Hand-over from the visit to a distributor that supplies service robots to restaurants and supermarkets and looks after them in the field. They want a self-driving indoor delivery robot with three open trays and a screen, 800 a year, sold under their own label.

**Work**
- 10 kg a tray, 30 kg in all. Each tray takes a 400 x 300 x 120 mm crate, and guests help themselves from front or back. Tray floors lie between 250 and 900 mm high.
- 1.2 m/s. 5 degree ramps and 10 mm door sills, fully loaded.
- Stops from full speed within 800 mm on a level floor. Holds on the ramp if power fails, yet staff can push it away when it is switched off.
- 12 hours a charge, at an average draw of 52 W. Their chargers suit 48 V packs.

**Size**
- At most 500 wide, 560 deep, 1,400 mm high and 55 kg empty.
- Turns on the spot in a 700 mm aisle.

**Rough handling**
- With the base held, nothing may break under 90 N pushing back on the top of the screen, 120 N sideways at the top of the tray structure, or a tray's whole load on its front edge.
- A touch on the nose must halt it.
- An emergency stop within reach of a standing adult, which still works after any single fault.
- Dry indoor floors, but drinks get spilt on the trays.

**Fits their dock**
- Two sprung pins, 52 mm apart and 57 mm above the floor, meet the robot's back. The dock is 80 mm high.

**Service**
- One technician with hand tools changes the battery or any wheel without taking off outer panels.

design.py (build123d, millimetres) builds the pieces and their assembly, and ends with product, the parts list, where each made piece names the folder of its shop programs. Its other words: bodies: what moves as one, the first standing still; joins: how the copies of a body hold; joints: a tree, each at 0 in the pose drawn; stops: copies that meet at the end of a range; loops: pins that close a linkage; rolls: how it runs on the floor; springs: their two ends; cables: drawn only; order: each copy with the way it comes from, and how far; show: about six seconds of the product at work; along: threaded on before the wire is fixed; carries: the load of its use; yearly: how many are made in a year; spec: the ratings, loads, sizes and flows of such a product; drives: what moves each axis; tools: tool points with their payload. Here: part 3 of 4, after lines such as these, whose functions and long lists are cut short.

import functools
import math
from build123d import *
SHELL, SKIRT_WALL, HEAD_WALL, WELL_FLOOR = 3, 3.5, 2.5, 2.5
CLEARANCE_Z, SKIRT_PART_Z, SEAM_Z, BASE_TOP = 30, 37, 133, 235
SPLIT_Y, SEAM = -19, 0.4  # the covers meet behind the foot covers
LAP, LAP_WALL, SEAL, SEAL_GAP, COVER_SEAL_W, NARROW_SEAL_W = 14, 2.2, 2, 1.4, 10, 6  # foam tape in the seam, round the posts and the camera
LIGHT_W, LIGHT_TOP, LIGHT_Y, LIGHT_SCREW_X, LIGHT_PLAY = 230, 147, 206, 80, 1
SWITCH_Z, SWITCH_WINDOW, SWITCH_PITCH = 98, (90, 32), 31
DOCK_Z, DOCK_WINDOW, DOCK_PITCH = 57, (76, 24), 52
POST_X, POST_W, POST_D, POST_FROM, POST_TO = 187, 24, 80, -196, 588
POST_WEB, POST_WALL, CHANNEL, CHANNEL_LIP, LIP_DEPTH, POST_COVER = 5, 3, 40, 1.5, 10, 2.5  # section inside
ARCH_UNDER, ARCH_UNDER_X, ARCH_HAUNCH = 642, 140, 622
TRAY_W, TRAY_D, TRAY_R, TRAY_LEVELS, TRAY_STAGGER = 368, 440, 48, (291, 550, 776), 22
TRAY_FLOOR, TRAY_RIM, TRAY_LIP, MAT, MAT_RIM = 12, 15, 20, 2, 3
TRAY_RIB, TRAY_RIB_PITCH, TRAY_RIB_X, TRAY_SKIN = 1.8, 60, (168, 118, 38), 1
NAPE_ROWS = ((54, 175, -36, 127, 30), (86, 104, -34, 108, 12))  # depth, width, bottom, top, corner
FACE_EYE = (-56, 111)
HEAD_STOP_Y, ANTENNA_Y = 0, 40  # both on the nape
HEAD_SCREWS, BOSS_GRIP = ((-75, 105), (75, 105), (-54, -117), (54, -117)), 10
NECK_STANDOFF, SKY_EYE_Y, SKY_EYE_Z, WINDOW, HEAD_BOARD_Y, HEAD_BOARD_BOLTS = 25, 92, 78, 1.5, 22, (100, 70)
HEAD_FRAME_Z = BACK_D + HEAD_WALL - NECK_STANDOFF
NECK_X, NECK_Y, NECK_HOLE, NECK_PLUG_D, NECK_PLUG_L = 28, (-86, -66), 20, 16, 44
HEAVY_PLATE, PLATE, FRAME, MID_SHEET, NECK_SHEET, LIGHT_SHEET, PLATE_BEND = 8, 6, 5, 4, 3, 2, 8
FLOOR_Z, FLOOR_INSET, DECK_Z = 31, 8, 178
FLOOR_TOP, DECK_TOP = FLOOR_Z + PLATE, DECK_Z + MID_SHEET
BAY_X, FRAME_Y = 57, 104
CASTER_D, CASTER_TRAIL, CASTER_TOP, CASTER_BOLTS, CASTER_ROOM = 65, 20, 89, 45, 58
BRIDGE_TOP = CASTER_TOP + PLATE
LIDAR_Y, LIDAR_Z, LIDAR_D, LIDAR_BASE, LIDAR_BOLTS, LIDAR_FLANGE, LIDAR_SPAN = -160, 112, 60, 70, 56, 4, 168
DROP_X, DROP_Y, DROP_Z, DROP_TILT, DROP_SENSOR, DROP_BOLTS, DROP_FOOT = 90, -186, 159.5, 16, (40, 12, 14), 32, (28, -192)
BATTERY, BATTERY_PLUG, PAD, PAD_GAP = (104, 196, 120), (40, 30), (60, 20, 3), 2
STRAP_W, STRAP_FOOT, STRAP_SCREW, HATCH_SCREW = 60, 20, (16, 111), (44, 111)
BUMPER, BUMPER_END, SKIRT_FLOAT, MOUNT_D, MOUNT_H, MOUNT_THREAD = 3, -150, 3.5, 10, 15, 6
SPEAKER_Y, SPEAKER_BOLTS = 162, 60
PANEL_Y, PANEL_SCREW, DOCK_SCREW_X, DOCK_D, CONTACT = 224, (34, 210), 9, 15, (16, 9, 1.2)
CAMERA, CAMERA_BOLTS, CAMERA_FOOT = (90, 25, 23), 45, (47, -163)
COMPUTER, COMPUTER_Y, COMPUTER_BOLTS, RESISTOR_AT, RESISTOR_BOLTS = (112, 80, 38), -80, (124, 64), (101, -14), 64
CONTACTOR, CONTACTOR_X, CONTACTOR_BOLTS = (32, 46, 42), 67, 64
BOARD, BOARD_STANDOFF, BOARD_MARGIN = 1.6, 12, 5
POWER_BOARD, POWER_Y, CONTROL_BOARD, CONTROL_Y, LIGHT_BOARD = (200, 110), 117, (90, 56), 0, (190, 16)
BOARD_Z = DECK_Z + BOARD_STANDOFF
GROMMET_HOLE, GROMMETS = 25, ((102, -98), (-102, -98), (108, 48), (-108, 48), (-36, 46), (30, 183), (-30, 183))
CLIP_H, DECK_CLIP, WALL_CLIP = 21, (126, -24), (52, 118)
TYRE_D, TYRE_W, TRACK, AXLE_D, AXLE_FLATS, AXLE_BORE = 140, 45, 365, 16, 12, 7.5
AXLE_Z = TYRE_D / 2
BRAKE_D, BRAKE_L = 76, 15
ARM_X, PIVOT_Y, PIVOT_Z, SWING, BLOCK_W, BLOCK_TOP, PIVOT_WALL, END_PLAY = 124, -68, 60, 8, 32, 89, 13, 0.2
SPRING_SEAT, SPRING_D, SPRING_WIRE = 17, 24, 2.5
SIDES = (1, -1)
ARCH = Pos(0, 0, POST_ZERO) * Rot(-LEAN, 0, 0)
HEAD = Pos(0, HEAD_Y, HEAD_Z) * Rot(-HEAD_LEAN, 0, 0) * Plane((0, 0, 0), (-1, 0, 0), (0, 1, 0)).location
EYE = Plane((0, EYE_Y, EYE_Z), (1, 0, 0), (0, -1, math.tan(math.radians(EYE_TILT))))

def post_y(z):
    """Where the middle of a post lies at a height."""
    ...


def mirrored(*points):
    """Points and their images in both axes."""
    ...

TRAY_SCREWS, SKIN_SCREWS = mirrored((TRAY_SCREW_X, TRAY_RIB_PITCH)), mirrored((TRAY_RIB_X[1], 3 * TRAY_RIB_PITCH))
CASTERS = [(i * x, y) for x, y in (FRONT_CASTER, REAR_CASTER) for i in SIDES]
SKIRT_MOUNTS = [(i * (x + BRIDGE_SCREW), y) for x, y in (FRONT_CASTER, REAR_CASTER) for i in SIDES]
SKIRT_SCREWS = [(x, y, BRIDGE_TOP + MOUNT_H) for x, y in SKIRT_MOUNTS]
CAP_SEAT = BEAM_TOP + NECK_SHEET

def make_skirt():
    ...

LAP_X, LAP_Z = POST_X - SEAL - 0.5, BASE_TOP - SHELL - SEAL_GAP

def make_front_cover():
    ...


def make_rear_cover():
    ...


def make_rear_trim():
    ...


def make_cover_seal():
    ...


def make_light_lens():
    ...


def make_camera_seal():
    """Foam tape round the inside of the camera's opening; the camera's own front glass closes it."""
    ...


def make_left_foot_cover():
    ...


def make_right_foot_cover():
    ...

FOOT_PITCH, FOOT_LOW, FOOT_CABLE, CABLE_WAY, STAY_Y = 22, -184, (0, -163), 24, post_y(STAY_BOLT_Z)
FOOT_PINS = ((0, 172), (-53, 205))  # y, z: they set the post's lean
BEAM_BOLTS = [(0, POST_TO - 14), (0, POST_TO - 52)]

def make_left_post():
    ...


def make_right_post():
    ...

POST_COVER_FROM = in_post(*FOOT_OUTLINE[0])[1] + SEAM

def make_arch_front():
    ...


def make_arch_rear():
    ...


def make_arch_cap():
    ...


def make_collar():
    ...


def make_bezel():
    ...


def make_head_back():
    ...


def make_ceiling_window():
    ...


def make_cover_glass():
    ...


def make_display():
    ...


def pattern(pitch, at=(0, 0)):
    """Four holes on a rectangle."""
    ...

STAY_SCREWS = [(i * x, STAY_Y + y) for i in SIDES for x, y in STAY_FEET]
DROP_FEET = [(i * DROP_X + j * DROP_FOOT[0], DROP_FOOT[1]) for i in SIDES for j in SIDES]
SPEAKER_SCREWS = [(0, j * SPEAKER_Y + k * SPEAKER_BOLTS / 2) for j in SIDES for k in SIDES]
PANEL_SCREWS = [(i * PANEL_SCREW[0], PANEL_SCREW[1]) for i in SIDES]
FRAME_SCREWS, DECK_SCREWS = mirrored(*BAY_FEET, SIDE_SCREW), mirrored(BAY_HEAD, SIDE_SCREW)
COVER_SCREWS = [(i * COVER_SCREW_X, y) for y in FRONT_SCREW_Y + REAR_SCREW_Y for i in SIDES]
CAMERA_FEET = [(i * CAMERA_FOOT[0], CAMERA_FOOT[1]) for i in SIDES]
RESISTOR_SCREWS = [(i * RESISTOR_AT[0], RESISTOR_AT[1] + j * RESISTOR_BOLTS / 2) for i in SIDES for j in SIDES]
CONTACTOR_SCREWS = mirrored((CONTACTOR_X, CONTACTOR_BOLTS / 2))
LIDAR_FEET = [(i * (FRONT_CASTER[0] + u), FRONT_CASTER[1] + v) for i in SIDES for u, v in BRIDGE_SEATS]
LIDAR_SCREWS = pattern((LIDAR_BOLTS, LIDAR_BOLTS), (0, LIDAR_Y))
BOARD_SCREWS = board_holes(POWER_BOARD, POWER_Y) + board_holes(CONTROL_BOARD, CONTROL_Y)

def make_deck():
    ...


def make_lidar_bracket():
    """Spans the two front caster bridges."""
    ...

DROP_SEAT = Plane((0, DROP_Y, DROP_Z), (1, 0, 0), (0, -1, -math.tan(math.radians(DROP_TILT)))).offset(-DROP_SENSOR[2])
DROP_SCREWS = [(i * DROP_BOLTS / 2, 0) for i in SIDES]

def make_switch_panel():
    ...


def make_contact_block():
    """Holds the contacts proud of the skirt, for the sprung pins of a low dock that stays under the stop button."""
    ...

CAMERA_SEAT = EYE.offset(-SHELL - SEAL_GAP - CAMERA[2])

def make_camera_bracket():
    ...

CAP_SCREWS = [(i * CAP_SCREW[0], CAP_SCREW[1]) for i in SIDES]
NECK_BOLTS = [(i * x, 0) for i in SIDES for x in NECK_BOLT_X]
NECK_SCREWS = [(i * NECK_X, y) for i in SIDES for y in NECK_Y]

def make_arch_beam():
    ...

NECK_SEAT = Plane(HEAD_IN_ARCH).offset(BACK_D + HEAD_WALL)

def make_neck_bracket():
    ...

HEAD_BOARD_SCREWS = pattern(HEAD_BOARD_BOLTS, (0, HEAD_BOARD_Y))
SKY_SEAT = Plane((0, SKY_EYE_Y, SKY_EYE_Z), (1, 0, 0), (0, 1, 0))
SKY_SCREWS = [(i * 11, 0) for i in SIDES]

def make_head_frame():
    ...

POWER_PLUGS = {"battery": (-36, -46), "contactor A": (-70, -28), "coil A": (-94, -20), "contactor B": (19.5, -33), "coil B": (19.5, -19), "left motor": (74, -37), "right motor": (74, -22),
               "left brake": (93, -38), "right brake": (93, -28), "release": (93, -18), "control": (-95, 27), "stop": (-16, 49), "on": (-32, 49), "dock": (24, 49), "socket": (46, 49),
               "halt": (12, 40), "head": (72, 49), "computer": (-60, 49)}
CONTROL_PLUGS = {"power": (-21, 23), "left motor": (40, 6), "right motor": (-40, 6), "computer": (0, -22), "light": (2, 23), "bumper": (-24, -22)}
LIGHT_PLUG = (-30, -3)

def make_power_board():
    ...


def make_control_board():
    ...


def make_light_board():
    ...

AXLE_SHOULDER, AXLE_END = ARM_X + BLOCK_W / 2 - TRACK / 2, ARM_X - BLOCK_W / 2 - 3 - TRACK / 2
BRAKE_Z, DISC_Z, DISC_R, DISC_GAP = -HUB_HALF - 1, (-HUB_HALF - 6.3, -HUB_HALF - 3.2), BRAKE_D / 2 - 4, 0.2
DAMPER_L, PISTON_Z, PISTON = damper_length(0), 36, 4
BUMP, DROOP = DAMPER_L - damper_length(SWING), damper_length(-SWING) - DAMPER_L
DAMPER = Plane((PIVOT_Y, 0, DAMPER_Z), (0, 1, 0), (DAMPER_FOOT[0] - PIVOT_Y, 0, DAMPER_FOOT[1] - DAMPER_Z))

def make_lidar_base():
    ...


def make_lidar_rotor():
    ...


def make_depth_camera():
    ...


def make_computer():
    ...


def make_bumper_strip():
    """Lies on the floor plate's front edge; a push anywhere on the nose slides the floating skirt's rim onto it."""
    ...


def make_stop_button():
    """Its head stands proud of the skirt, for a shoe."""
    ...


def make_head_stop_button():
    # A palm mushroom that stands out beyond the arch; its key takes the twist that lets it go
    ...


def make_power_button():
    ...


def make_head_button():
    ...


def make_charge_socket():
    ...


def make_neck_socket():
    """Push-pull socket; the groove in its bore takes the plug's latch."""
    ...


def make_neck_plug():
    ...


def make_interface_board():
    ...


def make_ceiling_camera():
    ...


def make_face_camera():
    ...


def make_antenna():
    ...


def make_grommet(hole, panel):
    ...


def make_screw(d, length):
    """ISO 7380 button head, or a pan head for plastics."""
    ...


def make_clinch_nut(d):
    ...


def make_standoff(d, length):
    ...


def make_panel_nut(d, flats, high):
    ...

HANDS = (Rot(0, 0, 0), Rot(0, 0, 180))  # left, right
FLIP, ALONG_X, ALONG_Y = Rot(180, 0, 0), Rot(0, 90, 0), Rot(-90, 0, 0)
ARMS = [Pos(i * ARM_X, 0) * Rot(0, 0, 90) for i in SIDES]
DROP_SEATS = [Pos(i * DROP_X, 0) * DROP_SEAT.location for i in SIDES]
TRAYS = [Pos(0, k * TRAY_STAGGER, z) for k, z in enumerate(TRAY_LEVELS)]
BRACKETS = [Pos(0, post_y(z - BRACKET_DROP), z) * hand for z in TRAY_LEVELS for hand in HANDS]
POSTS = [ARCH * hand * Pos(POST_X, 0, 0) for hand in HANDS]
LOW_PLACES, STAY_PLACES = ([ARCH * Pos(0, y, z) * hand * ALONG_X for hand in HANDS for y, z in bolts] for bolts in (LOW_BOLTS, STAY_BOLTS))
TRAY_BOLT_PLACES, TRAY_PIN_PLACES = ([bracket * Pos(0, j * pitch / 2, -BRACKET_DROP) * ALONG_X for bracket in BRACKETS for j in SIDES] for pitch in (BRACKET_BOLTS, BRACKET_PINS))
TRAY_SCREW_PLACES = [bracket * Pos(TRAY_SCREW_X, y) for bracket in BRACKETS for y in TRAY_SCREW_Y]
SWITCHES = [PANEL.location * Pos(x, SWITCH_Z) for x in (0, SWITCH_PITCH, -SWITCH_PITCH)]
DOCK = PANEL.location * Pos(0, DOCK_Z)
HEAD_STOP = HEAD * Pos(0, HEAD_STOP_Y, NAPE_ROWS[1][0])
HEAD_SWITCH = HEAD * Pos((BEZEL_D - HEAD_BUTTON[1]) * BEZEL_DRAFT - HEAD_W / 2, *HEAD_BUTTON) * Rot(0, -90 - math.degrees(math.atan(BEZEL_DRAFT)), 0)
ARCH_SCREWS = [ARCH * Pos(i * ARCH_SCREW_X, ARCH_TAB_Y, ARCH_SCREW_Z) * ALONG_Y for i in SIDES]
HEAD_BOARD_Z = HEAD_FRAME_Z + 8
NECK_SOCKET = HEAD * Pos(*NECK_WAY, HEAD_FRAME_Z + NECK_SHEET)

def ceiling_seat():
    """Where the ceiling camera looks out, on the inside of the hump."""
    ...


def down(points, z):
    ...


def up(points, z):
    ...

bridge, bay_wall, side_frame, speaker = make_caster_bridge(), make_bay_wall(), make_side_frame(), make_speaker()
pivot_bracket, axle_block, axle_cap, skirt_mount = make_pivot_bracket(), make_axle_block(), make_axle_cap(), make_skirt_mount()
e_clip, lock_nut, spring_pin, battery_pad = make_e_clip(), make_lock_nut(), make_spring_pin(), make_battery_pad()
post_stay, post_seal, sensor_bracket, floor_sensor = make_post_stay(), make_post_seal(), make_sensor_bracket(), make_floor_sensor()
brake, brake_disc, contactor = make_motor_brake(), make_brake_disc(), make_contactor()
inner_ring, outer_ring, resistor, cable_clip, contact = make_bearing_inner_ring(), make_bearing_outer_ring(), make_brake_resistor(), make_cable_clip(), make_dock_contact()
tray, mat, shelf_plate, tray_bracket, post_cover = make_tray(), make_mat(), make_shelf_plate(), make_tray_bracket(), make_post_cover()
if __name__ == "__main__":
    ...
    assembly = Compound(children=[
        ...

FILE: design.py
        *[at * make_screw(4, 6) for at in down(mirrored(STRAP_SCREW), FLOOR_Z + LIGHT_SHEET)],  # Strap screw
        *[at * make_screw(5, 10) for at in up(mirrored(HATCH_SCREW), FLOOR_Z - MID_SHEET)],  # Hatch screw
        *[Pos(0, j * SPEAKER_Y, FLOOR_TOP) * speaker for j in SIDES],  # Speaker
        *[at * make_screw(4, 8) for at in down(SPEAKER_SCREWS, FLOOR_TOP + 2)],  # Speaker screw
        Pos(0, LIDAR_Y, BRIDGE_TOP) * make_lidar_bracket(),  # Lidar bracket-1
        Pos(0, LIDAR_Y, LIDAR_Z) * make_lidar_base(),  # Lidar base-1
        Pos(0, LIDAR_Y, LIDAR_Z) * make_lidar_rotor(),  # Lidar rotor-1
        *[at * make_screw(3, 8) for at in down(LIDAR_SCREWS, LIDAR_Z + LIDAR_FLANGE)],  # Lidar screw
        *[at * make_screw(4, 8) for at in down(LIDAR_FEET, BRIDGE_TOP + LIGHT_SHEET)],  # Lidar bracket screw
        Pos(0, 0, 0) * make_switch_panel(),  # Switch panel-1
        *[at * make_screw(4, 8) for at in down(PANEL_SCREWS, FLOOR_TOP + NECK_SHEET)],  # Panel screw
        *[DOCK * at * make_clinch_nut(3) for at in up([(i * DOCK_SCREW_X, 0) for i in SIDES], -NECK_SHEET)],  # Dock nut
        DOCK * make_contact_block(),  # Contact block-1
        *[DOCK * Pos(i * DOCK_PITCH / 2, 0) * contact for i in SIDES],  # Dock contact
        *[DOCK * Pos(i * DOCK_SCREW_X, 0, WELL_FLOOR) * make_screw(3, 8) for i in SIDES],  # Dock screw
        SWITCHES[0] * make_stop_button(),  # Stop button-1
        SWITCHES[0] * Pos(0, 0, -NECK_SHEET) * FLIP * make_panel_nut(22, 25, 4),  # Stop button nut-1
        SWITCHES[1] * make_power_button(),  # Power button-1
        SWITCHES[1] * Pos(0, 0, -NECK_SHEET) * FLIP * make_panel_nut(16, 19, 3),  # Power button nut-1
        SWITCHES[2] * make_charge_socket(),  # Charge socket-1
        SWITCHES[2] * Pos(0, 0, -NECK_SHEET) * FLIP * make_panel_nut(8, 13, 4),  # Socket nut-1
        *[at * skirt_mount for at in down(SKIRT_MOUNTS, BRIDGE_TOP)],  # Skirt mount
        Pos(0, 0, 0) * make_skirt(),  # Skirt-1
        Pos(0, 0, FLOOR_Z) * make_bumper_strip(),  # Bumper strip-1
        *[Pos(x, y, z + WELL_FLOOR) * make_screw(4, 8) for x, y, z in SKIRT_SCREWS],  # Skirt screw
        Pos(0, 0, 0) * make_light_lens(),  # Light lens-1
        Pos(0, LIGHT_Y, SEAM_Z + 2) * make_light_board(),  # Light board-1
        *[Pos(i * LIGHT_SCREW_X, LIGHT_Y, SEAM_Z + 2 + BOARD) * make_screw(2.9, 13) for i in SIDES],  # Light screw
        Pos(0, 0, DECK_Z) * make_deck(),  # Deck-1
        *[at * make_screw(5, 10) for at in down(DECK_SCREWS, DECK_TOP)],  # Deck screw
        *[Pos(i * DROP_X, 0) * sensor_bracket for i in SIDES],  # Sensor bracket
        *[at * floor_sensor for at in DROP_SEATS],  # Floor sensor
        *[seat * at * make_screw(3, 6) for seat in DROP_SEATS for at in up(DROP_SCREWS, -LIGHT_SHEET)],  # Sensor screw
        *[at * make_screw(4, 6) for at in up(DROP_FEET, DECK_Z - LIGHT_SHEET)],  # Sensor bracket screw
        *[Pos(0, STAY_Y) * hand * post_stay for hand in HANDS],  # Post stay
        *[at * make_screw(6, 10) for at in down(STAY_SCREWS, DECK_TOP + PLATE)],  # Stay screw
        *[at * make_grommet(GROMMET_HOLE, MID_SHEET) for at in down(GROMMETS, DECK_Z)],  # Deck grommet
        *[Pos(i * DECK_CLIP[0], DECK_CLIP[1], DECK_TOP) * cable_clip for i in SIDES],  # Deck clip
        *[at * make_standoff(3, BOARD_STANDOFF) for at in down(BOARD_SCREWS, DECK_Z)],  # Deck standoff
        Pos(0, POWER_Y, BOARD_Z) * make_power_board(),  # Power board-1
        Pos(0, CONTROL_Y, BOARD_Z) * make_control_board(),  # Control board-1
        *[at * make_screw(3, 6) for at in down(BOARD_SCREWS, BOARD_Z + BOARD)],  # Board screw
        Pos(0, COMPUTER_Y, DECK_TOP) * make_computer(),  # Computer-1
        *[at * make_screw(4, 6) for at in down(pattern(COMPUTER_BOLTS, (0, COMPUTER_Y)), DECK_TOP + 2)],  # Computer screw
        *[Pos(i * RESISTOR_AT[0], RESISTOR_AT[1], DECK_TOP) * resistor for i in SIDES],  # Brake resistor
        *[at * make_screw(4, 6) for at in down(RESISTOR_SCREWS, DECK_TOP + 2)],  # Resistor screw
        *[Pos(-i * CONTACTOR_X, 0, DECK_TOP) * contactor for i in SIDES],  # Contactor
        *[at * make_screw(4, 6) for at in down(CONTACTOR_SCREWS, DECK_TOP + 2)],  # Contactor screw
        Pos(0, 0, 0) * make_camera_bracket(),  # Camera bracket-1
        CAMERA_SEAT.location * make_depth_camera(),  # Depth camera-1
        *[CAMERA_SEAT.location * at * make_screw(3, 6) for at in up([(i * CAMERA_BOLTS / 2, 0) for i in SIDES], -LIGHT_SHEET)],  # Camera screw
        *[at * make_screw(4, 6) for at in down(CAMERA_FEET, DECK_TOP + LIGHT_SHEET)],  # Camera bracket screw
        POSTS[0] * make_left_post(),  # Left post-1
        POSTS[1] * make_right_post(),  # Right post-1
        *[at * Pos(0, *FOOT_CABLE) * ALONG_X * make_grommet(CABLE_WAY, POST_WEB) for at in POSTS],  # Post grommet
        *[at * Pos(0, 0, POST_X - FRAME) * FLIP * make_clinch_nut(6) for at in LOW_PLACES],  # Foot nut
        *[Pos(0, y, z) * hand * ALONG_X * Pos(0, 0, POST_X - FRAME) * spring_pin for hand in HANDS for y, z in FOOT_PINS],  # Foot pin
        *[at * Pos(0, 0, POST_X + POST_WEB) * make_screw(6, 16) for at in LOW_PLACES + STAY_PLACES],  # Foot screw
        *[Pos(i * (POST_X + POST_W / 2), post_y(BASE_TOP - NARROW_SEAL_W), BASE_TOP - NARROW_SEAL_W) * post_seal for i in SIDES],  # Post seal
        Pos(0, 0, 0) * make_front_cover(),  # Front cover-1
        EYE.offset(-SHELL).location * make_camera_seal(),  # Camera seal-1
        Pos(0, 0, 0) * make_rear_cover(),  # Rear cover-1
        Pos(0, 0, 0) * make_rear_trim(),  # Rear trim-1
        Pos(0, SPLIT_Y + (SEAM - COVER_SEAL_W) / 2, LAP_Z) * make_cover_seal(),  # Cover seal-1
        *[at * make_screw(4, 8) for at in down(COVER_SCREWS, DECK_TOP + WELL_FLOOR)],  # Cover screw
        *[at * tray for at in TRAYS],  # Tray
        *[at * Pos(0, 0, TRAY_FLOOR) * mat for at in TRAYS],  # Mat
        *[at * shelf_plate for at in TRAYS],  # Shelf plate
        *[level * at * make_screw(3.9, 9.5) for level in TRAYS for at in up(SKIN_SCREWS, 0)],  # Shelf screw
        *[at * tray_bracket for at in BRACKETS],  # Tray bracket
        *[at * Pos(0, 0, POST_X - LIGHT_SHEET) * FLIP * make_clinch_nut(5) for at in TRAY_BOLT_PLACES],  # Bracket nut
        *[at * Pos(0, 0, POST_X + POST_WEB) * make_screw(5, 10) for at in TRAY_BOLT_PLACES],  # Bracket screw
        *[at * Pos(0, 0, POST_X - LIGHT_SHEET - 1) * spring_pin for at in TRAY_PIN_PLACES],  # Bracket pin
        *[at * Pos(0, 0, -LIGHT_SHEET) * FLIP * make_clinch_nut(4) for at in TRAY_SCREW_PLACES],  # Tray nut
        *[at * Pos(0, 0, TRAY_SKIN + WELL_FLOOR) * make_screw(4, 8) for at in TRAY_SCREW_PLACES],  # Tray screw
        ARCH * make_arch_beam(),  # Arch beam-1
        *[at * Pos(0, y, z) * Rot(0, -90, 0) * make_screw(5, 10) for at in POSTS for y, z in BEAM_BOLTS],  # Beam screw
        ARCH * make_neck_bracket(),  # Neck bracket-1
        *[ARCH * at * make_screw(5, 8) for at in down(NECK_BOLTS, CAP_SEAT)],  # Neck bracket screw
        *[at * Pos(0, 0, -NECK_SHEET) * FLIP * make_clinch_nut(4) for at in ARCH_SCREWS],  # Arch nut
        ARCH * make_arch_front(),  # Arch front-1
        ARCH * make_collar(),  # Collar-1
        ARCH * make_arch_cap(),  # Arch cap-1

        *[ARCH * at * make_screw(4, 10) for at in down(CAP_SCREWS, CAP_SEAT + WELL_FLOOR)],  # Cap screw
        ARCH * make_arch_rear(),  # Arch rear-1
        *[at * Pos(0, 0, 2.2) * make_screw(4, 8) for at in ARCH_SCREWS],  # Arch screw
        HEAD * make_bezel(),  # Bezel-1
        HEAD * make_cover_glass(),  # Cover glass-1
        HEAD * make_display(),  # Display-1
        HEAD * Pos(*FACE_EYE) * make_face_camera(),  # Face camera-1
        HEAD_SWITCH * make_head_button(),  # Head button-1
        HEAD_SWITCH * Pos(0, 0, -HEAD_WALL) * FLIP * make_panel_nut(12, 14, 2.5),  # Head button nut-1
        HEAD * make_head_frame(),  # Head frame-1
        *[HEAD * at * make_standoff(5, NECK_STANDOFF) for at in down(NECK_SCREWS, HEAD_FRAME_Z)],  # Neck standoff
        *[HEAD * at * make_standoff(3, HEAD_BOARD_Z - HEAD_FRAME_Z) for at in down(HEAD_BOARD_SCREWS, HEAD_FRAME_Z)],  # Head standoff
        NECK_SOCKET * make_neck_socket(),  # Neck socket-1
        NECK_SOCKET * Pos(0, 0, -NECK_SHEET) * FLIP * make_panel_nut(NECK_PLUG_D, 19, 3),  # Neck socket nut-1
        HEAD * Pos(0, HEAD_BOARD_Y, HEAD_BOARD_Z) * make_interface_board(),  # Interface board-1
        *[HEAD * at * make_screw(3, 6) for at in down(HEAD_BOARD_SCREWS, HEAD_BOARD_Z + BOARD)],  # Interface screw
        HEAD * SKY_SEAT.location * make_ceiling_camera(),  # Ceiling camera-1
        *[HEAD * SKY_SEAT.location * at * make_screw(3, 8) for at in up(SKY_SCREWS, -NECK_SHEET)],  # Ceiling camera screw
        HEAD * make_head_back(),  # Head back-1
        HEAD * ceiling_seat() * make_ceiling_window(),  # Ceiling window-1
        HEAD * Pos(0, ANTENNA_Y, NAPE_ROWS[1][0] - HEAD_WALL - 1) * make_antenna(),  # Antenna-1
        HEAD_STOP * make_head_stop_button(),  # Head stop button-1
        HEAD_STOP * Pos(0, 0, -HEAD_WALL) * FLIP * make_panel_nut(22, 25, 4),  # Head stop nut-1
        *[HEAD * at * make_screw(2.9, 13) for at in down(HEAD_SCREWS, HEAD_FRAME_Z + NECK_SHEET + 2)],  # Head screw
        *[ARCH * NECK_SEAT.location * at * make_screw(5, 10) for at in down(NECK_SCREWS, NECK_SHEET)],  # Neck screw
        NECK_SOCKET * make_neck_plug(),  # Neck plug-1
        *[at * Pos(0, 0, POST_COVER_FROM) * post_cover for at in POSTS],  # Post cover
        Pos(0, 0, 0) * make_left_foot_cover(),  # Left foot cover-1
        Pos(0, 0, 0) * make_right_foot_cover(),  # Right foot cover-1
    ])


# The product

CHARCOAL, GRAPHITE, WHITE, BLACK = "#4c4c50 plastic", "#36373b plastic", "#f2f2f0 plastic", "black plastic"
STEEL, SHEET, POWDER = "mild steel S235", "steel DC01", "#2a2b2e paint"
MADE = {
    **{name: (STEEL, POWDER) for name in ("Floor plate", "Caster bridge", "Bay wall", "Side frame", "Deck", "Battery hatch", "Arch beam", "Neck bracket", "Switch panel",
                                          "Post stay", "Pivot bracket", "Axle cap")},
    **{name: (SHEET, POWDER) for name in ("Battery strap", "Lidar bracket", "Sensor bracket", "Camera bracket", "Shelf plate", "Tray bracket")},
    **{name: ("steel C45", "blackened steel") for name in ("Pivot sleeve", "Damper sleeve", "Damper pin")},
    **{name: ("FR4", "green") for name in ("Power board", "Control board", "Light board")},
    **{name: ("ABS", CHARCOAL) for name in ("Skirt", "Front cover", "Rear cover", "Left foot cover", "Right foot cover")},
    **{name: ("ABS", GRAPHITE) for name in ("Arch front", "Arch rear", "Contact block")},
    **{name: ("ABS", WHITE) for name in ("Rear trim", "Arch cap", "Collar")},
    **{name: ("aluminium 6063-T6", "#36373b paint") for name in ("Left post", "Right post")},
    "Axle block": ("aluminium 6061-T6", "anodised aluminium"), "Head frame": (STEEL, "zinc steel"), "Dock contact": ("brass C260", "nickel"),
    "Post cover": ("ABS", "#b0b0b4 plastic"), "Light lens": ("PC", "#58c8ff plastic"), "Ceiling window": ("acrylic", "clear"),
    "Tray": ("PC-ABS", GRAPHITE), "Mat": ("silicone", "#3c4048 rubber"), "Bezel": ("PC-ABS", "#77777c plastic"), "Head back": ("PC-ABS", WHITE),
}
# The machine screws carry a thread-locking patch; the skirt's are locked wet, so as not to twist its mounts
STANDARD = {
    "ISO7380 M3x6": ("Board screw", "Camera screw", "Interface screw", "Sensor screw"), "ISO7380 M3x8": ("Lidar screw", "Ceiling camera screw", "Dock screw"),
    "ISO7380 M4x6": ("Computer screw", "Resistor screw", "Contactor screw", "Camera bracket screw", "Sensor bracket screw", "Strap screw"),
    "ISO7380 M4x8": ("Speaker screw", "Lidar bracket screw", "Panel screw", "Skirt screw", "Cover screw", "Tray screw", "Arch screw"), "ISO7380 M4x10": ("Cap screw",),
    "ISO7380 M5x8": ("Neck bracket screw",), "ISO7380 M5x10": ("Hatch screw", "Deck screw", "Bracket screw", "Beam screw", "Neck screw"), "ISO7380 M5x12": ("Frame screw",),
    "ISO7380 M6x10": ("Caster screw", "Stay screw"), "ISO7380 M6x12": ("Bridge screw", "Pivot screw"), "ISO7380 M6x16": ("Foot screw",), "ISO7380 M6x20": ("Axle screw",),
    "ISO7380 M8x40": ("Damper bolt",), "ISO7380 M8x60": ("Pivot bolt",), "ISO7040 M8": ("Pivot nut", "Damper nut"),
    "TAPPING 2.9x13": ("Light screw", "Head screw"), "TAPPING 3.9x9.5": ("Shelf screw",), "DIN6799 6": ("Damper clip",),
    "CLINCH M3": ("Dock nut",), "CLINCH M4": ("Arch nut", "Tray nut"), "CLINCH M5": ("Bracket nut",), "CLINCH M6": ("Foot nut",),
    "STANDOFF M3x12": ("Deck standoff",), "STANDOFF M3x8": ("Head standoff",), "STANDOFF M5x25": ("Neck standoff",),
    "JACK 5.5x2.1": ("Charge socket",), "ISO4035 M8x1": ("Socket nut",),
}


def unit(name, finish, grams, **more):
    return {"bought": name, "finish": finish, "grams": grams, **more}


def tapped(d, pitch, depth, points):
    return [{"male": False, "d": d, "pitch": pitch, "from": [x, y, 0], "to": [x, y, depth]} for x, y in points]


def bushing(d, length):
    return [{"male": True, "d": d, "pitch": 1, "from": [0, 0, 0], "to": [0, 0, -length]}]


MOTOR = "servo hub motor 48 V 150 W 5.5 A, 140 mm tyre, with driver, magnetic encoder, spring-applied brake 4 N m (48 V 4 W held) and sealed 6003 bearings, IP65"
CASTOR, LIDAR, TOUCH = "swivel plate castor 65 mm, polyurethane, 60 kg", "lidar 360 degrees 5 V 2 W with motor", "touch display 9.7 inch 12 V 4 W with cover glass"
SHOCK = "coil-over damper 100 mm, stroke 23 mm, spring 2.5 x 24 x 81 free, 5.5 N/mm"
UNITS = {
    "Motor stator": unit(MOTOR, "steel", 1300), "Motor rotor": unit(MOTOR, "#2a2b2e paint", 1000), "Motor cover": unit(MOTOR, "#2a2b2e paint", 130),
    "Motor brake": unit(MOTOR, "zinc steel", 330), "Brake disc": unit(MOTOR, "steel", 45),
    "Bearing inner ring": unit(MOTOR, "steel", 14), "Bearing outer ring": unit(MOTOR, "steel", 25), "Tyre": unit(MOTOR, "black rubber", 300),
    "Caster plate": unit(CASTOR, "zinc steel", 140), "Caster fork": unit(CASTOR, "zinc steel", 150), "Caster wheel": unit(CASTOR, "grey rubber", 95),
    "Damper body": unit(SHOCK, "aluminium", 35), "Damper rod": unit(SHOCK, "steel", 35), "Damper spring": unit(SHOCK, "black paint", 25, material="spring steel"),
    "Bush": unit("wrapped flanged plain bush 12 x 14 x 12, bronze lined with PTFE", "bronze", 5, material="phosphor bronze"),
    **{name: unit("spring pin ISO 8752 5 x 10", "blackened steel", 1, material="spring steel") for name in ("Pivot pin", "Foot pin", "Bracket pin")},
    "Cover seal": unit("self-adhesive closed-cell foam tape 10 x 2", "black rubber", 1, material="foam"),
    **{name: unit("self-adhesive closed-cell foam tape 6 x 2", "black rubber", 1, material="foam") for name in ("Post seal", "Camera seal")},
    "Lidar base": unit(LIDAR, BLACK, 120), "Lidar rotor": unit(LIDAR, BLACK, 70),
    "Battery": unit("lithium battery pack 48 V 17 Ah, 65 cells 18650, with protection board and thermistor", "#2878c8 plastic", 4400),
    "Battery pad": unit("self-adhesive foam pad 60 x 20 x 3", "black rubber", 1, material="foam"),
    "Speaker": unit("loudspeaker 50 mm 4 ohm 3 W", "black paint", 70),
    "Depth camera": unit("stereo depth camera with sealed front glass, USB 5 V 2 W", "#101216 plastic", 75, threads=tapped(3, 0.5, 6, [(i * CAMERA_BOLTS / 2, 0) for i in SIDES])),
    "Computer": unit("fanless navigation computer 12 V 10 W in a finned case", "#22242c paint", 520, material="aluminium 6063-T6"),
    "Brake resistor": unit("aluminium-clad braking resistor 15 ohm 50 W", "brass", 40),
    "Contactor": unit("sealed DC contactor, contacts 60 V DC 50 A with magnetic blow-out, coil 12 V 3 W", BLACK, 140),
    "Floor sensor": unit("time-of-flight depth camera, field 100 x 20 degrees, 2 m, USB 5 V 1 W", BLACK, 15, threads=tapped(3, 0.5, 6, DROP_SCREWS)),
    "Bumper strip": unit("self-adhesive ribbon switch 6 x 3, 500 long, 24 V 0.1 A", "black rubber", 12),
    "Skirt mount": unit("rubber bobbin mount 10 x 15, 40 Shore A, with bonded steel M4 stud and M4 thread", "black rubber", 4,
                        threads=[{"male": True, "d": 4, "pitch": 0.7, "from": [0, 0, 0], "to": [0, 0, -MOUNT_THREAD]},
                                 {"male": False, "d": 4, "pitch": 0.7, "from": [0, 0, MOUNT_H], "to": [0, 0, MOUNT_H - MOUNT_THREAD - 1]}]),
    "Stop button": unit("emergency stop switch 22 mm, latching, two normally closed contacts 24 V 5 A", "#d02820 plastic", 45, threads=bushing(22, 16)),
    "Head stop button": unit("emergency stop switch 22 mm with 40 mm mushroom, latching, two normally closed contacts 24 V 5 A", "#d02820 plastic", 45, threads=bushing(22, 12)),
    **{name: unit("panel nut M22x1", "steel", 4, threads=tapped(22, 1, 4, [(0, 0)])) for name in ("Stop button nut", "Head stop nut")},
    "Power button": unit("latching push switch 16 mm 48 V 1 A", "stainless steel", 18, threads=bushing(16, 12)),
    "Power button nut": unit("panel nut M16x1", "steel", 3, threads=tapped(16, 1, 3, [(0, 0)])),
    "Head button": unit("momentary push switch 12 mm, normally open, 60 V 1 A", BLACK, 6, threads=bushing(12, 12)),
    "Head button nut": unit("panel nut M12x1", "steel", 1, threads=tapped(12, 1, 2.5, [(0, 0)])),
    "Neck socket": unit("keyed push-pull panel socket, 19 pins 60 V 4 A", "nickel", 20, threads=bushing(NECK_PLUG_D, 12)),
    "Neck socket nut": unit("panel nut M16x1", "steel", 3, threads=tapped(NECK_PLUG_D, 1, 3, [(0, 0)])),
    "Neck plug": unit("keyed push-pull cable plug with latch, 19 pins 60 V 4 A", "nickel", 32),
    **{name: unit(f"rubber grommet {hole - 5} x {hole} x {panel}", "black rubber", 2, material="rubber")
       for name, hole, panel in (("Deck grommet", GROMMET_HOLE, MID_SHEET), ("Post grommet", CABLE_WAY, POST_WEB))},
    **{name: unit("self-adhesive cable clip 11 mm, nylon", BLACK, 2) for name in ("Deck clip", "Wall clip")},
    "Cover glass": unit(TOUCH, "#08080c plastic", 75), "Display": unit(TOUCH, "#122250 plastic", 380),
    "Interface board": unit("Android interface board 12 V 6 W with audio amplifier", "green", 85),
    "Ceiling camera": unit("infrared ceiling camera module USB 5 V 1 W", BLACK, 18, threads=tapped(3, 0.5, 6, SKY_SCREWS)),
    "Face camera": unit("camera module USB 5 V 0.5 W", "#30343c plastic", 3), "Antenna": unit("self-adhesive antenna 2.4 GHz", BLACK, 2),
}


def of(name, count=1, group=0):
    """The names of one group of a piece's copies."""
    return [f"{name}-{group * count + k + 1}" for k in range(count)]


def put(copies, way=None, travel=40):
    return {"put": [copies] if isinstance(copies, str) else copies, **({"from": [round(v, 4) for v in way], "travel": travel} if way else {})}


def group(name, *steps):
    return {"group": name, "steps": list(steps)}


def point(place, *at):
    return [round(v, 2) for v in (place * Pos(*at)).position]


def way(place, *along):
    return [round(v, 4) for v in (place * Pos(*along)).position - place.position]


ABOVE, BELOW, AHEAD, BEHIND = (0, 0, 1), (0, 0, -1), (0, -1, 0), (0, 1, 0)
ARCH_UP, ARCH_AHEAD, ARCH_BEHIND = way(ARCH, *ABOVE), way(ARCH, *AHEAD), way(ARCH, *BEHIND)
HEAD_AHEAD, HEAD_BEHIND = way(HEAD, *BELOW), way(HEAD, *ABOVE)
bodies, joints, loops, stops, springs, joins, drives = {"chassis": ["Floor plate-1"]}, [], [], [], [], [], []
order, from_below = [put("Floor plate-1")], []


def hinge(name, on, moves, at, axis, **more):
    joints.append({"name": name, "type": "hinge", "on": on, "moves": moves, "at": list(at), "axis": list(axis), **more})


for k, (side, i) in enumerate(zip(("left", "right"), SIDES)):
    n, out, inward, place = k + 1, (i, 0, 0), (-i, 0, 0), ARMS[k] * DAMPER.location
    bracket, clamp, damper, rod, bushes = f"Pivot bracket-{n}", f"Axle block-{n}", f"Damper body-{n}", f"Damper rod-{n}", of("Bush", 2, k)
    fixed = [f"Motor stator-{n}", f"Motor brake-{n}", *of("Bearing inner ring", 2, k)]
    turning = [f"Motor rotor-{n}", f"Motor cover-{n}", f"Brake disc-{n}", *of("Bearing outer ring", 2, k), f"Tyre-{n}"]
    arm, wheel, tube, plunger = (f"{side} {part}" for part in ("arm", "hub", "damper", "damper rod"))
    bodies |= {arm: [clamp, *bushes, f"Damper pin-{n}", *of("Damper clip", 2, k), *fixed, f"Axle cap-{n}", *of("Axle screw", 2, k)],
               wheel: turning, tube: [damper, f"Damper spring-{n}"], plunger: [rod]}
    joins += [[bush, clamp, "press"] for bush in bushes] + [[pin, plate, "press"] for pin in of("Pivot pin", 2, k) for plate in (bracket, "Floor plate-1")]
    hinge(f"{side} suspension", "chassis", arm, (i * ARM_X, PIVOT_Y, PIVOT_Z), (1, 0, 0), range=[-SWING, SWING])
    hinge(f"{side} damper pivot", "chassis", tube, point(place, 0, 0, 0), (1, 0, 0))
    joints.append({"name": f"{side} damper stroke", "type": "slide", "on": tube, "moves": plunger, "at": point(place, 0, 0, PISTON_Z), "axis": way(place, *ABOVE), "range": [-BUMP, DROOP]})
    hinge(f"{side} wheel", arm, wheel, (i * TRACK / 2, 0, AXLE_Z), (1, 0, 0))
    loops.append({"between": [plunger, arm], "at": point(place, 0, 0, DAMPER_L), "axis": [1, 0, 0]})
    stops += [{"joint": f"{side} suspension", "at": angle, "between": [rod, damper]} for angle in (-SWING, SWING)]
    springs.append({"copy": f"Damper spring-{n}", "from": [tube, point(place, 0, 0, SPRING_SEAT)], "to": [plunger, point(place, 0, 0, DAMPER_L - SPRING_SEAT)]})
    drives.append({"joint": f"{side} wheel", "by": [fixed[0], turning[0]], "rated": 8.5, "peak": 25.5, "speed": 984, "brake": True})
    order += [
        group(f"{side} arm", put(clamp), put(bushes[0], (-1, 0, 0), 14), put(bushes[1], (1, 0, 0), 14)),
        group(f"{side} drive", put(bracket), put(f"@{side} arm", ABOVE, 130), put(f"Pivot sleeve-{n}", out, 45), put(f"Pivot bolt-{n}", out, 65), put(f"Pivot nut-{n}", inward, 16),
              group(f"{side} damper", put([damper, rod, f"Damper spring-{n}"]), put(f"Damper sleeve-{n}", inward, 14)), put(f"@{side} damper", ABOVE),
              put(f"Damper bolt-{n}", out, 45), put(f"Damper nut-{n}", inward, 14), put(f"Damper pin-{n}", out), put(of("Damper clip", 2, k), AHEAD, 12)),
        put(of("Pivot pin", 2, k), ABOVE, 10), put(f"@{side} drive", ABOVE, 20), put(of("Pivot screw", 2, k), BELOW, 14),
        group(f"{side} wall", put(f"Bay wall-{n}"), put(f"Wall clip-{n}", out, 10)), put(f"@{side} wall", ABOVE, 160),
        group(f"{side} frame", put(f"Side frame-{n}"), put(of("Foot nut", 2, k), inward, 8), put(of("Foot pin", 2, k), out, 10)), put(f"@{side} frame", ABOVE, 160)]
    from_below += [put(fixed + turning, BELOW, 120), put(f"Axle cap-{n}", BELOW), put(of("Axle screw", 2, k), BELOW, 45)]
    joins += [[insert, f"Side frame-{n}", "press"] for insert in of("Foot nut", 2, k) + of("Foot pin", 2, k)]
    joins += [[pin, f"{side.capitalize()} post-1", "press"] for pin in of("Foot pin", 2, k)]

for k, (x, y) in enumerate(CASTERS):
    name, n = f"caster {k + 1}", k + 1
    bodies |= {f"{name} fork": [f"Caster fork-{n}"], f"{name} wheel": [f"Caster wheel-{n}"]}
    hinge(f"{name} swivel", "chassis", f"{name} fork", (x, y, CASTER_TOP - 10), ABOVE)
    hinge(f"{name} roll", f"{name} fork", f"{name} wheel", (x, y + CASTER_TRAIL, CASTER_D / 2), (1, 0, 0))
    from_below += [put([f"Caster {part}-{n}" for part in ("plate", "fork", "wheel")], BELOW, 90), put(of("Caster screw", 4, k), BELOW, 65)]

bodies["lidar rotor"] = ["Lidar rotor-1"]
hinge("lidar", "chassis", "lidar rotor", (0, LIDAR_Y, LIDAR_Z + 30), ABOVE)
drives.append({"joint": "lidar", "by": ["Lidar base-1", "Lidar rotor-1"], "rated": 0.01, "peak": 0.02, "speed": 3600, "brake": False})

order += [
    put(of("Frame screw", 12), BELOW, 14), put(of("Caster bridge", 4), ABOVE, 60), put(of("Bridge screw", 16), ABOVE, 14),
    put("Bumper strip-1", AHEAD, 20), put(of("Speaker", 2), ABOVE, 70), put(of("Speaker screw", 4), ABOVE, 10),
    put("Lidar bracket-1", ABOVE), put(of("Lidar bracket screw", 4), ABOVE, 10),
    group("panel", put("Switch panel-1"), put(of("Dock nut", 2), AHEAD, 6)), put("@panel", ABOVE, 60), put(of("Panel screw", 2), ABOVE, 10),
    put(of("Skirt mount", 4), ABOVE, 10), put("Skirt-1", ABOVE, 210), put(of("Skirt screw", 4), ABOVE, 45),
    put(["Stop button-1", "Power button-1", "Charge socket-1"], BEHIND, 50), put(["Stop button nut-1", "Power button nut-1", "Socket nut-1"], AHEAD),
    group("dock", put("Contact block-1"), put(of("Dock contact", 2), BEHIND, 25)), put("@dock", BEHIND, 25), put(of("Dock screw", 2), BEHIND, 24),
    put("Light lens-1", ABOVE, 20), put("Light board-1", ABOVE, 20), put(of("Light screw", 2), ABOVE, 18),
    group("camera", put("Camera bracket-1"), put("Depth camera-1", tuple(EYE.z_dir), 20), put(of("Camera screw", 2), tuple(-EYE.z_dir), 8)),
    *[group(f"floor sensor {k + 1}", put(f"Sensor bracket-{k + 1}"), put(f"Floor sensor-{k + 1}", tuple(DROP_SEAT.z_dir), 20), put(of("Sensor screw", 2, k), tuple(-DROP_SEAT.z_dir), 8)) for k in range(2)],
    group("deck", put("Deck-1"), put(of("Deck standoff", len(BOARD_SCREWS)), BELOW, 12), put(of("Deck grommet", len(GROMMETS)) + of("Deck clip", 2), ABOVE, 10),
          put("@floor sensor 1", BELOW, 10), put("@floor sensor 2", BELOW, 10), put(of("Sensor bracket screw", 4), BELOW, 10)),
    put("@deck", ABOVE, 80), put(of("Deck screw", 8), ABOVE, 12), put(of("Post stay", 2), ABOVE, 50), put(of("Stay screw", 8), ABOVE, 12), *from_below,
    put(["Power board-1", "Control board-1", "Computer-1", *of("Contactor", 2), *of("Brake resistor", 2)], ABOVE),
    put(["Lidar base-1", "Lidar rotor-1"], ABOVE, 115), put(of("Lidar screw", 4), ABOVE, 40), put("@camera", ABOVE),
    put([*of("Board screw", len(BOARD_SCREWS)), *of("Computer screw", 4), *of("Resistor screw", 4), *of("Contactor screw", 4), *of("Camera bracket screw", 2)], ABOVE, 10)]

for k, (name, i) in enumerate((("Left post", 1), ("Right post", -1))):
    order += [group(name.lower(), put(f"{name}-1"), put(f"Post grommet-{k + 1}", (i, 0, 0), 30), {"put": [f"Post seal-{k + 1}"], "in_place": "wound"}),
              put(f"@{name.lower()}", (i, 0, 0)), put(of("Foot screw", 2, k) + of("Foot screw", 2, k + 2), (i, 0, 0), 35)]

for k, i in enumerate(SIDES * len(TRAY_LEVELS)):
    bracket, side_nuts, top_nuts, pins = f"Tray bracket-{k + 1}", of("Bracket nut", 2, k), of("Tray nut", 2, k), of("Bracket pin", 2, k)
    joins += [[insert, bracket, "press"] for insert in side_nuts + top_nuts + pins] + [[pin, "Left post-1" if i > 0 else "Right post-1", "press"] for pin in pins]
    order += [group(f"bracket {k + 1}", put(bracket), put(side_nuts, (-i, 0, 0), 6), put(top_nuts, BELOW, 6), put(pins, (i, 0, 0), 10)),
              put(f"@bracket {k + 1}", (-i, 0, 0)), put(of("Bracket screw", 2, k), (i, 0, 0), 35)]

order += [
    put("Arch beam-1", ARCH_UP, 80), *[put(of("Beam screw", 2, k), (-i, 0, 0), 14) for k, i in enumerate(SIDES)],
    group("neck", put("Neck bracket-1"), put(of("Arch nut", 2), ARCH_AHEAD, 6)), put("@neck", ARCH_UP, 60), put(of("Neck bracket screw", 4), ARCH_UP, 12),
    put("Arch cap-1", ARCH_UP, 120), put(of("Cap screw", 2), ARCH_UP, 16),
    group("arch front", put("Arch front-1"), put("Collar-1", ARCH_AHEAD, 25)), put("@arch front", ARCH_AHEAD, 50),
    group("head frame", put("Head frame-1"), put(of("Neck standoff", 4) + of("Head standoff", 4), HEAD_AHEAD, 28), put("Ceiling camera-1", way(HEAD, *BEHIND), 20),
          put(of("Ceiling camera screw", 2), way(HEAD, *AHEAD), 10), put("Interface board-1", HEAD_BEHIND, 20), put(of("Interface screw", 4), HEAD_BEHIND, 10),
          put("Neck socket-1", HEAD_BEHIND, 20), put("Neck socket nut-1", HEAD_AHEAD, 16)),
    group("head back", put("Head back-1"), put("Antenna-1", HEAD_AHEAD), put("Ceiling window-1", way(HEAD * ceiling_seat(), *ABOVE), 20),
          put("Head stop button-1", HEAD_BEHIND, 30), put("Head stop nut-1", HEAD_AHEAD, 30)),
    group("head", put("Bezel-1"), put(["Cover glass-1", "Display-1"], HEAD_AHEAD, 20), put("Face camera-1", HEAD_BEHIND, 55), put("Head button-1", way(HEAD_SWITCH, *ABOVE), 22),
          put("Head button nut-1", way(HEAD_SWITCH, *BELOW), 18), put("@head frame", HEAD_BEHIND), put("@head back", HEAD_BEHIND, 70), put(of("Head screw", 4), HEAD_BEHIND, 60)),
    put("@head", HEAD_AHEAD, 90), put(of("Neck screw", 4), HEAD_BEHIND, 55), put("Neck plug-1", HEAD_BEHIND, 70), put("Arch rear-1", ARCH_BEHIND, 50), put(of("Arch screw", 2), ARCH_BEHIND, 25),
    *[put(cover, (i, 0, 0), 20) for cover, i in zip([*of("Post cover", 2), "Left foot cover-1", "Right foot cover-1"], SIDES * 2)],
    group("rear cover", put("Rear cover-1"), put(["Rear trim-1", "Cover seal-1"], ABOVE, 30)), put("@rear cover", BEHIND, 280),
    group("front cover", put("Front cover-1"), put("Camera seal-1", tuple(-EYE.z_dir), 20)), put("@front cover", AHEAD, 230), put(of("Cover screw", 8), ABOVE, 60)]

for k in range(len(TRAY_LEVELS)):
    joins.append([f"Mat-{k + 1}", f"Tray-{k + 1}", "rests"])
    order += [group(f"tray {k + 1}", put(f"Tray-{k + 1}"), put(f"Shelf plate-{k + 1}", BELOW, 10), put(of("Shelf screw", 4, k), BELOW, 14)),
              {"put": [f"@tray {k + 1}"], "path": [[0, 0, 10], [0, -400, 0]]}, put(of("Tray screw", 4, k), ABOVE, 25), put(f"Mat-{k + 1}", ABOVE, 20)]

order += [group("strap", put("Battery strap-1"), put(of("Battery pad", 2), BELOW, 10)),
          group("battery", put("Battery hatch-1"), put("Battery-1", ABOVE, 20), put("@strap", ABOVE, 135), put(of("Strap screw", 4), ABOVE, 10)),
          put("@battery", BELOW, 140), put(of("Hatch screw", 4), BELOW, 12)]

for sheet, inserts in (("Switch panel-1", of("Dock nut", 2)), ("Deck-1", of("Deck standoff", len(BOARD_SCREWS))), ("Neck bracket-1", of("Arch nut", 2)),
                       ("Head frame-1", of("Neck standoff", 4) + of("Head standoff", 4))):
    joins += [[insert, sheet, "press"] for insert in inserts]
joins += [[contact, "Contact block-1", "glue"] for contact in of("Dock contact", 2)]
joins += [["Post cover-1", "Left post-1", "snap"], ["Post cover-2", "Right post-1", "snap"], ["Neck plug-1", "Neck socket-1", "snap"]]
joins += [[a, b, "glue"] for a, b in (("Bumper strip-1", "Floor plate-1"), ("Camera seal-1", "Front cover-1"), ("Rear trim-1", "Rear cover-1"), ("Collar-1", "Arch front-1"),
                                      ("Cover glass-1", "Bezel-1"), ("Face camera-1", "Bezel-1"), ("Antenna-1", "Head back-1"),
                                      ("Left foot cover-1", "Left post-1"), ("Right foot cover-1", "Right post-1"), ("Ceiling window-1", "Head back-1"),
                                      ("Cover seal-1", "Rear cover-1"), ("Post seal-1", "Left post-1"), ("Post seal-2", "Right post-1"))]
joins += [[a, b, "glue"] for n in (1, 2) for a, b in ((f"Battery pad-{n}", "Battery strap-1"), (f"Deck clip-{n}", "Deck-1"), (f"Wall clip-{n}", f"Bay wall-{n}"))]

# Supply rails and wiring
#   48 V, 30 A    battery -> fuse F1 on the power board. Dock contacts and charge socket feed it through diodes, 4 A; the controller reads both, so that
#                 it knows when it has docked (it backs in at a creep, by its map) and does not drive off on the charge lead.
#   48 V, 2 x 5.5 A (2 x 16.5 A peak)    contactor A -> contactor B -> a 15 A fuse for each motor -> its own driver: two 1.5 mm2 cores a motor.
#                 At a start B closes dry, K3 fills the drivers through a PTC, then A closes. The volts behind each contactor are read back.
#   48 V, 0.2 A   fuse F9, ahead of the contactors -> both motor brakes (brake leads) -> three transistors in series: channel A's timer, channel B's, the controller.
#                 Without current the brakes hold. While the head button is pressed it lifts them, switched on or off (release lead, up the left post), and the robot rolls freely.
#   12 V, 2 A     converter U1 -> computer (computer supply) with lidar, depth camera and floor sensors on its USB ports, stop loops, coils of both contactors and K3.
#   12 V, 1.5 A   converter U3 -> head (head supply): interface board -> display, cameras, antenna; its amplifier -> both speakers down the right post.
#   5 V, 0.5 A    converter U2 -> control board (control link) -> light board (light lead). The power button starts all three converters;
#                 under 40 V they shut off, which leaves the battery enough to lift the brakes.
#   Stop          category 1, two channels, each through one contact of the stop button (stop lead) and one of the head stop button (halt lead, up the left post).
#                 Either channel drops the drivers' quick-stop input, so they brake at once, at 1.2 m/s2; its timer then applies the brakes and
#                 drops its contactor (A 1.3 s, B 1.6 s), whatever the processor does.
#   Encoders      inside the motors; read over CAN by the control board: motor signal lead. Energy of driven braking: resistor lead.
#   Floor sensors    see the floor across the whole width from 280 to 1450 ahead of the nose; a drop or a low object halts the robot within 720 from 1.2 m/s.
#   Bumper strip  control board input; a touch halts the robot.
#   Wheel plugs   every lead of a hub motor and its brake parts in a plug below the deck, at most 16 thick, on a tail of 140 beyond the wall clip.
#                 The tails are folded and tied against the bay wall; the plugs come out through the floor plate's gap beside the arm.
#   Ramps         marked in the map; the controller goes down them at 0.5 m/s at most.
#   All leads to the head end in the neck plug; their lower plugs pass the post grommets.
# Most cables are one sheath with several cores, and their plugs are not drawn


def cable(d, *points, finish="black rubber"):
    """A cable through points on the chassis, or on the body named before a point."""
    named = [(p[0], Vector(p[1])) if isinstance(p[0], str) else ("chassis", Vector(*p)) for p in points]
    spots = [at for _, at in named]
    legs = [(b - a).normalized() for a, b in zip(spots, spots[1:])]
    ways = [(a + b).normalized() for a, b in zip([legs[0], *legs], [*legs, legs[-1]])]
    return {"d": d, "finish": finish, "through": [[body, [round(v, 1) for v in at], [round(v, 3) for v in along]] for (body, at), along in zip(named, ways)]}


def plug(plugs, name, y, shift=0):
    """Down into a board's plug."""
    x, v = plugs[name]
    return [(x + shift, y + v, BOARD_Z + 24), (x + shift, y + v, BOARD_Z + BOARD + 1)]


def power(name, shift=0):
    return plug(POWER_PLUGS, name, POWER_Y, shift)


def control(name):
    return plug(CONTROL_PLUGS, name, CONTROL_Y)


def through(number, dx=0, dy=0):
    """Up through one of the deck's grommets."""
    x, y = GROMMETS[number]
    return [(x + dx, y + dy, DECK_Z - 12), (x + dx, y + dy, DECK_TOP + 10)]


def into_computer(i):
    return [(i * 74, COMPUTER_Y + 36, PORT + 4), (i * 66, COMPUTER_Y + 23, PORT), (i * PORT_X, COMPUTER_Y + 22, PORT)]


def in_head(*points):
    return [point(HEAD, *p) for p in points]


def battery_loop(r):
    """Slack on top of the battery, enough to lower it with its hatch and pull the plug."""
    z = FLOOR_Z + BATTERY[2] + 4
    turn = [(r * math.cos(a), -25 - r * math.sin(a), z + 2 + 5 * math.sin(a)) for a in (k * math.pi / 4 for k in range(5))]
    return [(r, BATTERY_PLUG[1] - 8, z), (r, 0, z), *turn, (-r, 10, z), (2 - r, 36, z + 1)]


def up_post(i, y):
    """From the deck into a post's foot, up its channel, under the arch beam and into the neck plug."""
    x, foot, end = POST_X + 13, FOOT_CABLE[1], NECK_PLUG_L + 2
    run = ((DECK_CLIP[0] - 8, y, foot + 9), (DECK_CLIP[0] + 8, y, foot + 9), (172, y, foot + 2), (POST_X + 4, y, foot), (x, y, foot + 10), (x + 1, y, foot + 30), (x + 1, y, 0), (x + 1, y, POST_TO - 60),
           (x + 1, y, POST_TO + 8), (x + 1, 19 + y, ARCH_HAUNCH + 4), (190, 27 + y, ARCH_UNDER + 5), (166, 25 + y, ARCH_UNDER + 12), (120, 8 + y, ARCH_UNDER + 20), (70, 8 + y, ARCH_UNDER + 24))
    return [point(ARCH, i * u, v, w) for u, v, w in run] + [point(NECK_SOCKET, -i * u, y, end + w) for u, w in ((38, 11), (18, 17), (5, 10), (2.2, 0))]


def from_neck(x, y):
    """From the back of the neck socket up inside the head."""
    return [point(NECK_SOCKET, x, y + v, w) for v, w in ((0, -16), (3, -22), (14, -24))]


def to_port(x, y, port):
    """From the neck socket through the head frame's window to a port on the interface board's lower edge."""
    return from_neck(x, y) + in_head((x, -44, 18), (0.4 * port + x, -33, HEAD_FRAME_Z), (0.8 * port, BOARD_LOW - 12, PORT_Z - 2), (port, BOARD_LOW - 5, PORT_Z), (port, BOARD_LOW, PORT_Z))


RED, LIGHT_AT = "red rubber", (LIGHT_PLUG[0], LIGHT_Y + LIGHT_PLUG[1], SEAM_Z + 2 + BOARD)
BOARD_LOW, BOARD_HIGH, PORT_Z = HEAD_BOARD_Y - HEAD_BOARD_BOLTS[1] / 2 - 3.5, HEAD_BOARD_Y + HEAD_BOARD_BOLTS[1] / 2 + 3.5, HEAD_BOARD_Z + 5
PORT_X, PORT, HIGH = COMPUTER[0] / 2 - 4, DECK_TOP + 14, BOARD_Z + 31
TERMINAL_Y, TERMINAL_Z, RESISTOR_END = CONTACTOR[1] / 2 + 3, DECK_TOP + CONTACTOR[2] - 10, RESISTOR_BOLTS / 2 - 7
cables = [cable(4, *battery_loop(BATTERY_PLUG[0] - s), *through(4, s), (GROMMETS[4][0] + s, 50, BOARD_Z + 22), (GROMMETS[4][0] + s, 61, HIGH), *power("battery", s), finish=finish)
          for s, finish in ((-3.6, RED), (3.6, "black rubber"))]
for name, x, bends in (("A", -CONTACTOR_X, ((-CONTACTOR_X - 2, 76),)), ("B", CONTACTOR_X, ((50, 60), (27, 76)))):
    cables += [cable(4, (x + 9 * i, TERMINAL_Y, TERMINAL_Z), (x + 8 * i, TERMINAL_Y + 14, TERMINAL_Z + 2), *[(u + 4 * i, v, HIGH + 2) for u, v in bends], *power(f"contactor {name}", 3.6 * i), finish=RED)
               for i in SIDES]
for k, (side, i) in enumerate(zip(("left", "right"), SIDES)):
    def up_the_wall(dy, dz):
        return [*[(i * (BAY_X + FRAME + CLIP_H + dz), WALL_CLIP[0] + 1.2 * dy, WALL_CLIP[1] + z) for z in (-18, -4, 8)], *through(2 + k, 2 * i * dz, 2 * dy)]

    def motor_lead(dy, dz):
        axle = [(f"{side} arm", (i * (TRACK / 2 + x), dy, AXLE_Z + dz)) for x in (-2, AXLE_END + 1, AXLE_END - 5)]
        return [*axle, (i * (87 + dy), 9 + dy, AXLE_Z + dz), (i * (82 + 1.3 * dy), 34 - dz, AXLE_Z + 4 + 1.2 * dz), *up_the_wall(dy, dz)]

    brake_x = TRACK / 2 + BRAKE_Z - BRAKE_L + 4
    brake_lead = [*[(f"{side} arm", (i * brake_x, y, AXLE_Z)) for y in (BRAKE_D / 2, BRAKE_D / 2 + 6)], (i * 134, 60, AXLE_Z + 1), (i * 112, 64, AXLE_Z + 4), (i * 93, 56, 85), *up_the_wall(0, 3.6)]
    across_the_board = ((112, 60, BOARD_Z + 24), (99, 74, HIGH)) if i > 0 else ((-114, 64, BOARD_Z + 22), (-103, 102, HIGH + 2), (-60, 113, HIGH + 3), (36, 109, HIGH + 3), (72, 104, HIGH + 4), (88, 93, HIGH + 1))
    over = ((106, 58, BOARD_Z + 22), (86, 74, HIGH)) if i > 0 else ((-108, 62, BOARD_Z + 22), (-98, 98, HIGH + 2), (-60, 108, HIGH + 3), (-20, 107, HIGH + 3), (36, 104, HIGH + 3), (62, 101, HIGH + 3))
    cables += [*[cable(2.6, *motor_lead(1.3, dz), *[(u + 2 * i * dz, v + 1.2 * dz, w) for u, v, w in over], *power(f"{side} motor", 2 * dz), finish=finish)
                 for dz, finish in ((-1.3, RED), (1.3, "black rubber"))],
               cable(2.6, *motor_lead(-1.3, -1.3), (i * 94, 44, BOARD_Z + 14), (i * 56, 42, BOARD_Z + 14), (i * 43, 26, BOARD_Z + 28), (i * 41, 13, HIGH), *control(f"{side} motor")),
               cable(2.6, *motor_lead(-1.3, 1.3), (i * 108, 36, DECK_TOP + 18), (i * RESISTOR_AT[0], 22, DECK_TOP + 11), (i * RESISTOR_AT[0], RESISTOR_AT[1] + RESISTOR_END, DECK_TOP + 9)),
               cable(2.6, *brake_lead, *across_the_board, *power(f"{side} brake")),
               cable(2.6, *[point(DROP_SEATS[k], i * (DROP_SENSOR[0] / 2 + u), 0, 6) for u in (0, 10)], (i * 130, -171, 163), (i * 128, -152, 164), (i * 116, -126, 163), (i * 108, -108, 160), *through(k, 5 * i, 0),
                     (i * 102, -101, PORT + 11), (i * 86, COMPUTER_Y - 22, PORT + 13), (i * 66, COMPUTER_Y - 22, PORT + 9), (i * PORT_X, COMPUTER_Y - 22, PORT + 9)),
               cable(2, (i * DOCK_PITCH / 2 + CONTACT[0] / 2 - 0.6, PANEL_Y - 6, DOCK_Z), (i * DOCK_PITCH / 2 + 7, 200, DOCK_Z + 6), (i * 3 + 16, 184, 76), (i * 3 + 22, 178, 120), *through(5, 3 * i, -4),
                     (27 + 2 * i, 175, BOARD_Z + 28), *power("dock", 2 * i), finish=RED if i > 0 else "black rubber")]
cables += [
    *[cable(2.6, (x - 12, CONTACTOR[1] / 2, DECK_TOP + 8), (x - 14, 36, DECK_TOP + 12), *bends, *power(f"coil {name}"))
      for name, x, bends in (("A", -CONTACTOR_X, ((-88, 58, BOARD_Z + 24), (-93, 84, HIGH - 2))), ("B", CONTACTOR_X, ((48, 56, BOARD_Z + 16), (38, 78, BOARD_Z + 25), (25, 94, HIGH - 2))))],
    cable(4, (0, PANEL_Y - 32, SWITCH_Z), (0, 182, SWITCH_Z + 3), (-10, 176, 122), *through(6, 4, -3), (-21, 175, BOARD_Z + 28), *power("stop")),
    cable(3, (-SWITCH_PITCH, PANEL_Y - 28, SWITCH_Z), (-SWITCH_PITCH, 187, SWITCH_Z + 3), (-33, 180, 122), *through(6, -3, -4), (-33, 174, BOARD_Z + 28), *power("on")),
    cable(3, (SWITCH_PITCH, PANEL_Y - 13, SWITCH_Z), (SWITCH_PITCH, 198, SWITCH_Z + 2), (SWITCH_PITCH, 186, 120), *through(5, 0, 4), (39, 177, BOARD_Z + 28), *power("socket")),
    *[cable(1.2, *[(LIGHT_AT[0] + s, LIGHT_AT[1], LIGHT_AT[2] + z) for z in (0.5, 10)], *through(6, s, 5), (-24 + s, 184, HIGH), (s, 160, HIGH + 4), (s, 70, HIGH + 4), (2 + s, 34, HIGH + 2),
            *plug(CONTROL_PLUGS, "light", CONTROL_Y, s), finish=finish) for s, finish in ((-0.7, RED), (0.7, "black rubber"))],
    cable(5, *power("control")[::-1], (-84, 138, HIGH + 2), (-52, 122, HIGH - 1), (-28, 90, HIGH - 1), (-23, 38, HIGH + 2), *control("power")),
    cable(3, *power("computer")[::-1], (-74, 164, HIGH + 2), (-108, 148, HIGH), (-118, 90, HIGH), (-112, 36, HIGH), (-92, -20, BOARD_Z + 22), *into_computer(-1)),
    cable(3, *control("computer")[::-1], (14, -31, HIGH + 3), (56, -33, BOARD_Z + 22), *into_computer(1)),
    cable(3, (25, LIDAR_Y + 35, LIDAR_Z + 8), (30, -116, LIDAR_Z + 8), (46, -112, LIDAR_Z + 7), (84, -110, LIDAR_Z + 7), (98, -100, 132), *through(0, -3), (92, COMPUTER_Y - 8, BOARD_Z + 14), (74, COMPUTER_Y, PORT + 1), (PORT_X, COMPUTER_Y, PORT)),

    cable(3, *[point(CAMERA_SEAT.location, x, 0, 10) for x in (CAMERA[0] / 2, CAMERA[0] / 2 + 10)], (72, -178, PORT + 6), (78, -134, PORT), (70, COMPUTER_Y - 23, PORT), (PORT_X, COMPUTER_Y - 22, PORT)),
    cable(2, (-217.5, BUMPER_END, FLOOR_TOP - 2), (-219, -142, FLOOR_TOP + 1), (-217, -126, 44), (-211, -113, 58), (-196, -110, 86), (-170, -109, 112), (-126, -104, 122), (-104, -102, 138), *through(1, -1, -4),
          (-92, -88, BOARD_Z + 26), (-66, -38, HIGH + 2), (-36, -31, HIGH + 3), *control("bumper")),
    *[cable(d, *power(name)[::-1], *bends, (115 + y, 80, HIGH + 5), (118 + y, 30, BOARD_Z + 26), (108 + y, -8, BOARD_Z + 16), *up_post(1, y))
      for name, d, y, bends in (("head", 3, 2.7, ((84, 158, HIGH), (101, 136, HIGH + 2))), ("halt", 2.5, -0.3, ((24, 154, HIGH), (94, 134, HIGH + 2))), ("release", 2, -2.8, ((100, 96, HIGH + 3),)))],
    cable(3, (-PORT_X, COMPUTER_Y, PORT), (-76, COMPUTER_Y, PORT + 2), (-96, -62, BOARD_Z + 14), (-106, -32, BOARD_Z + 13), *up_post(-1, -2.3), finish="blue rubber"),
    cable(2, (-17, SPEAKER_Y, FLOOR_TOP + 17), (-30, SPEAKER_Y - 8, FLOOR_TOP + 20), (-44, 124, 68), (-64, 110, 92), (-108, 80, 126), (-119, 52, 150), *through(3, -5.5, -5.5), (-116, 28, BOARD_Z + 16), (-108, -10, BOARD_Z + 14), *up_post(-1, 2.8)),
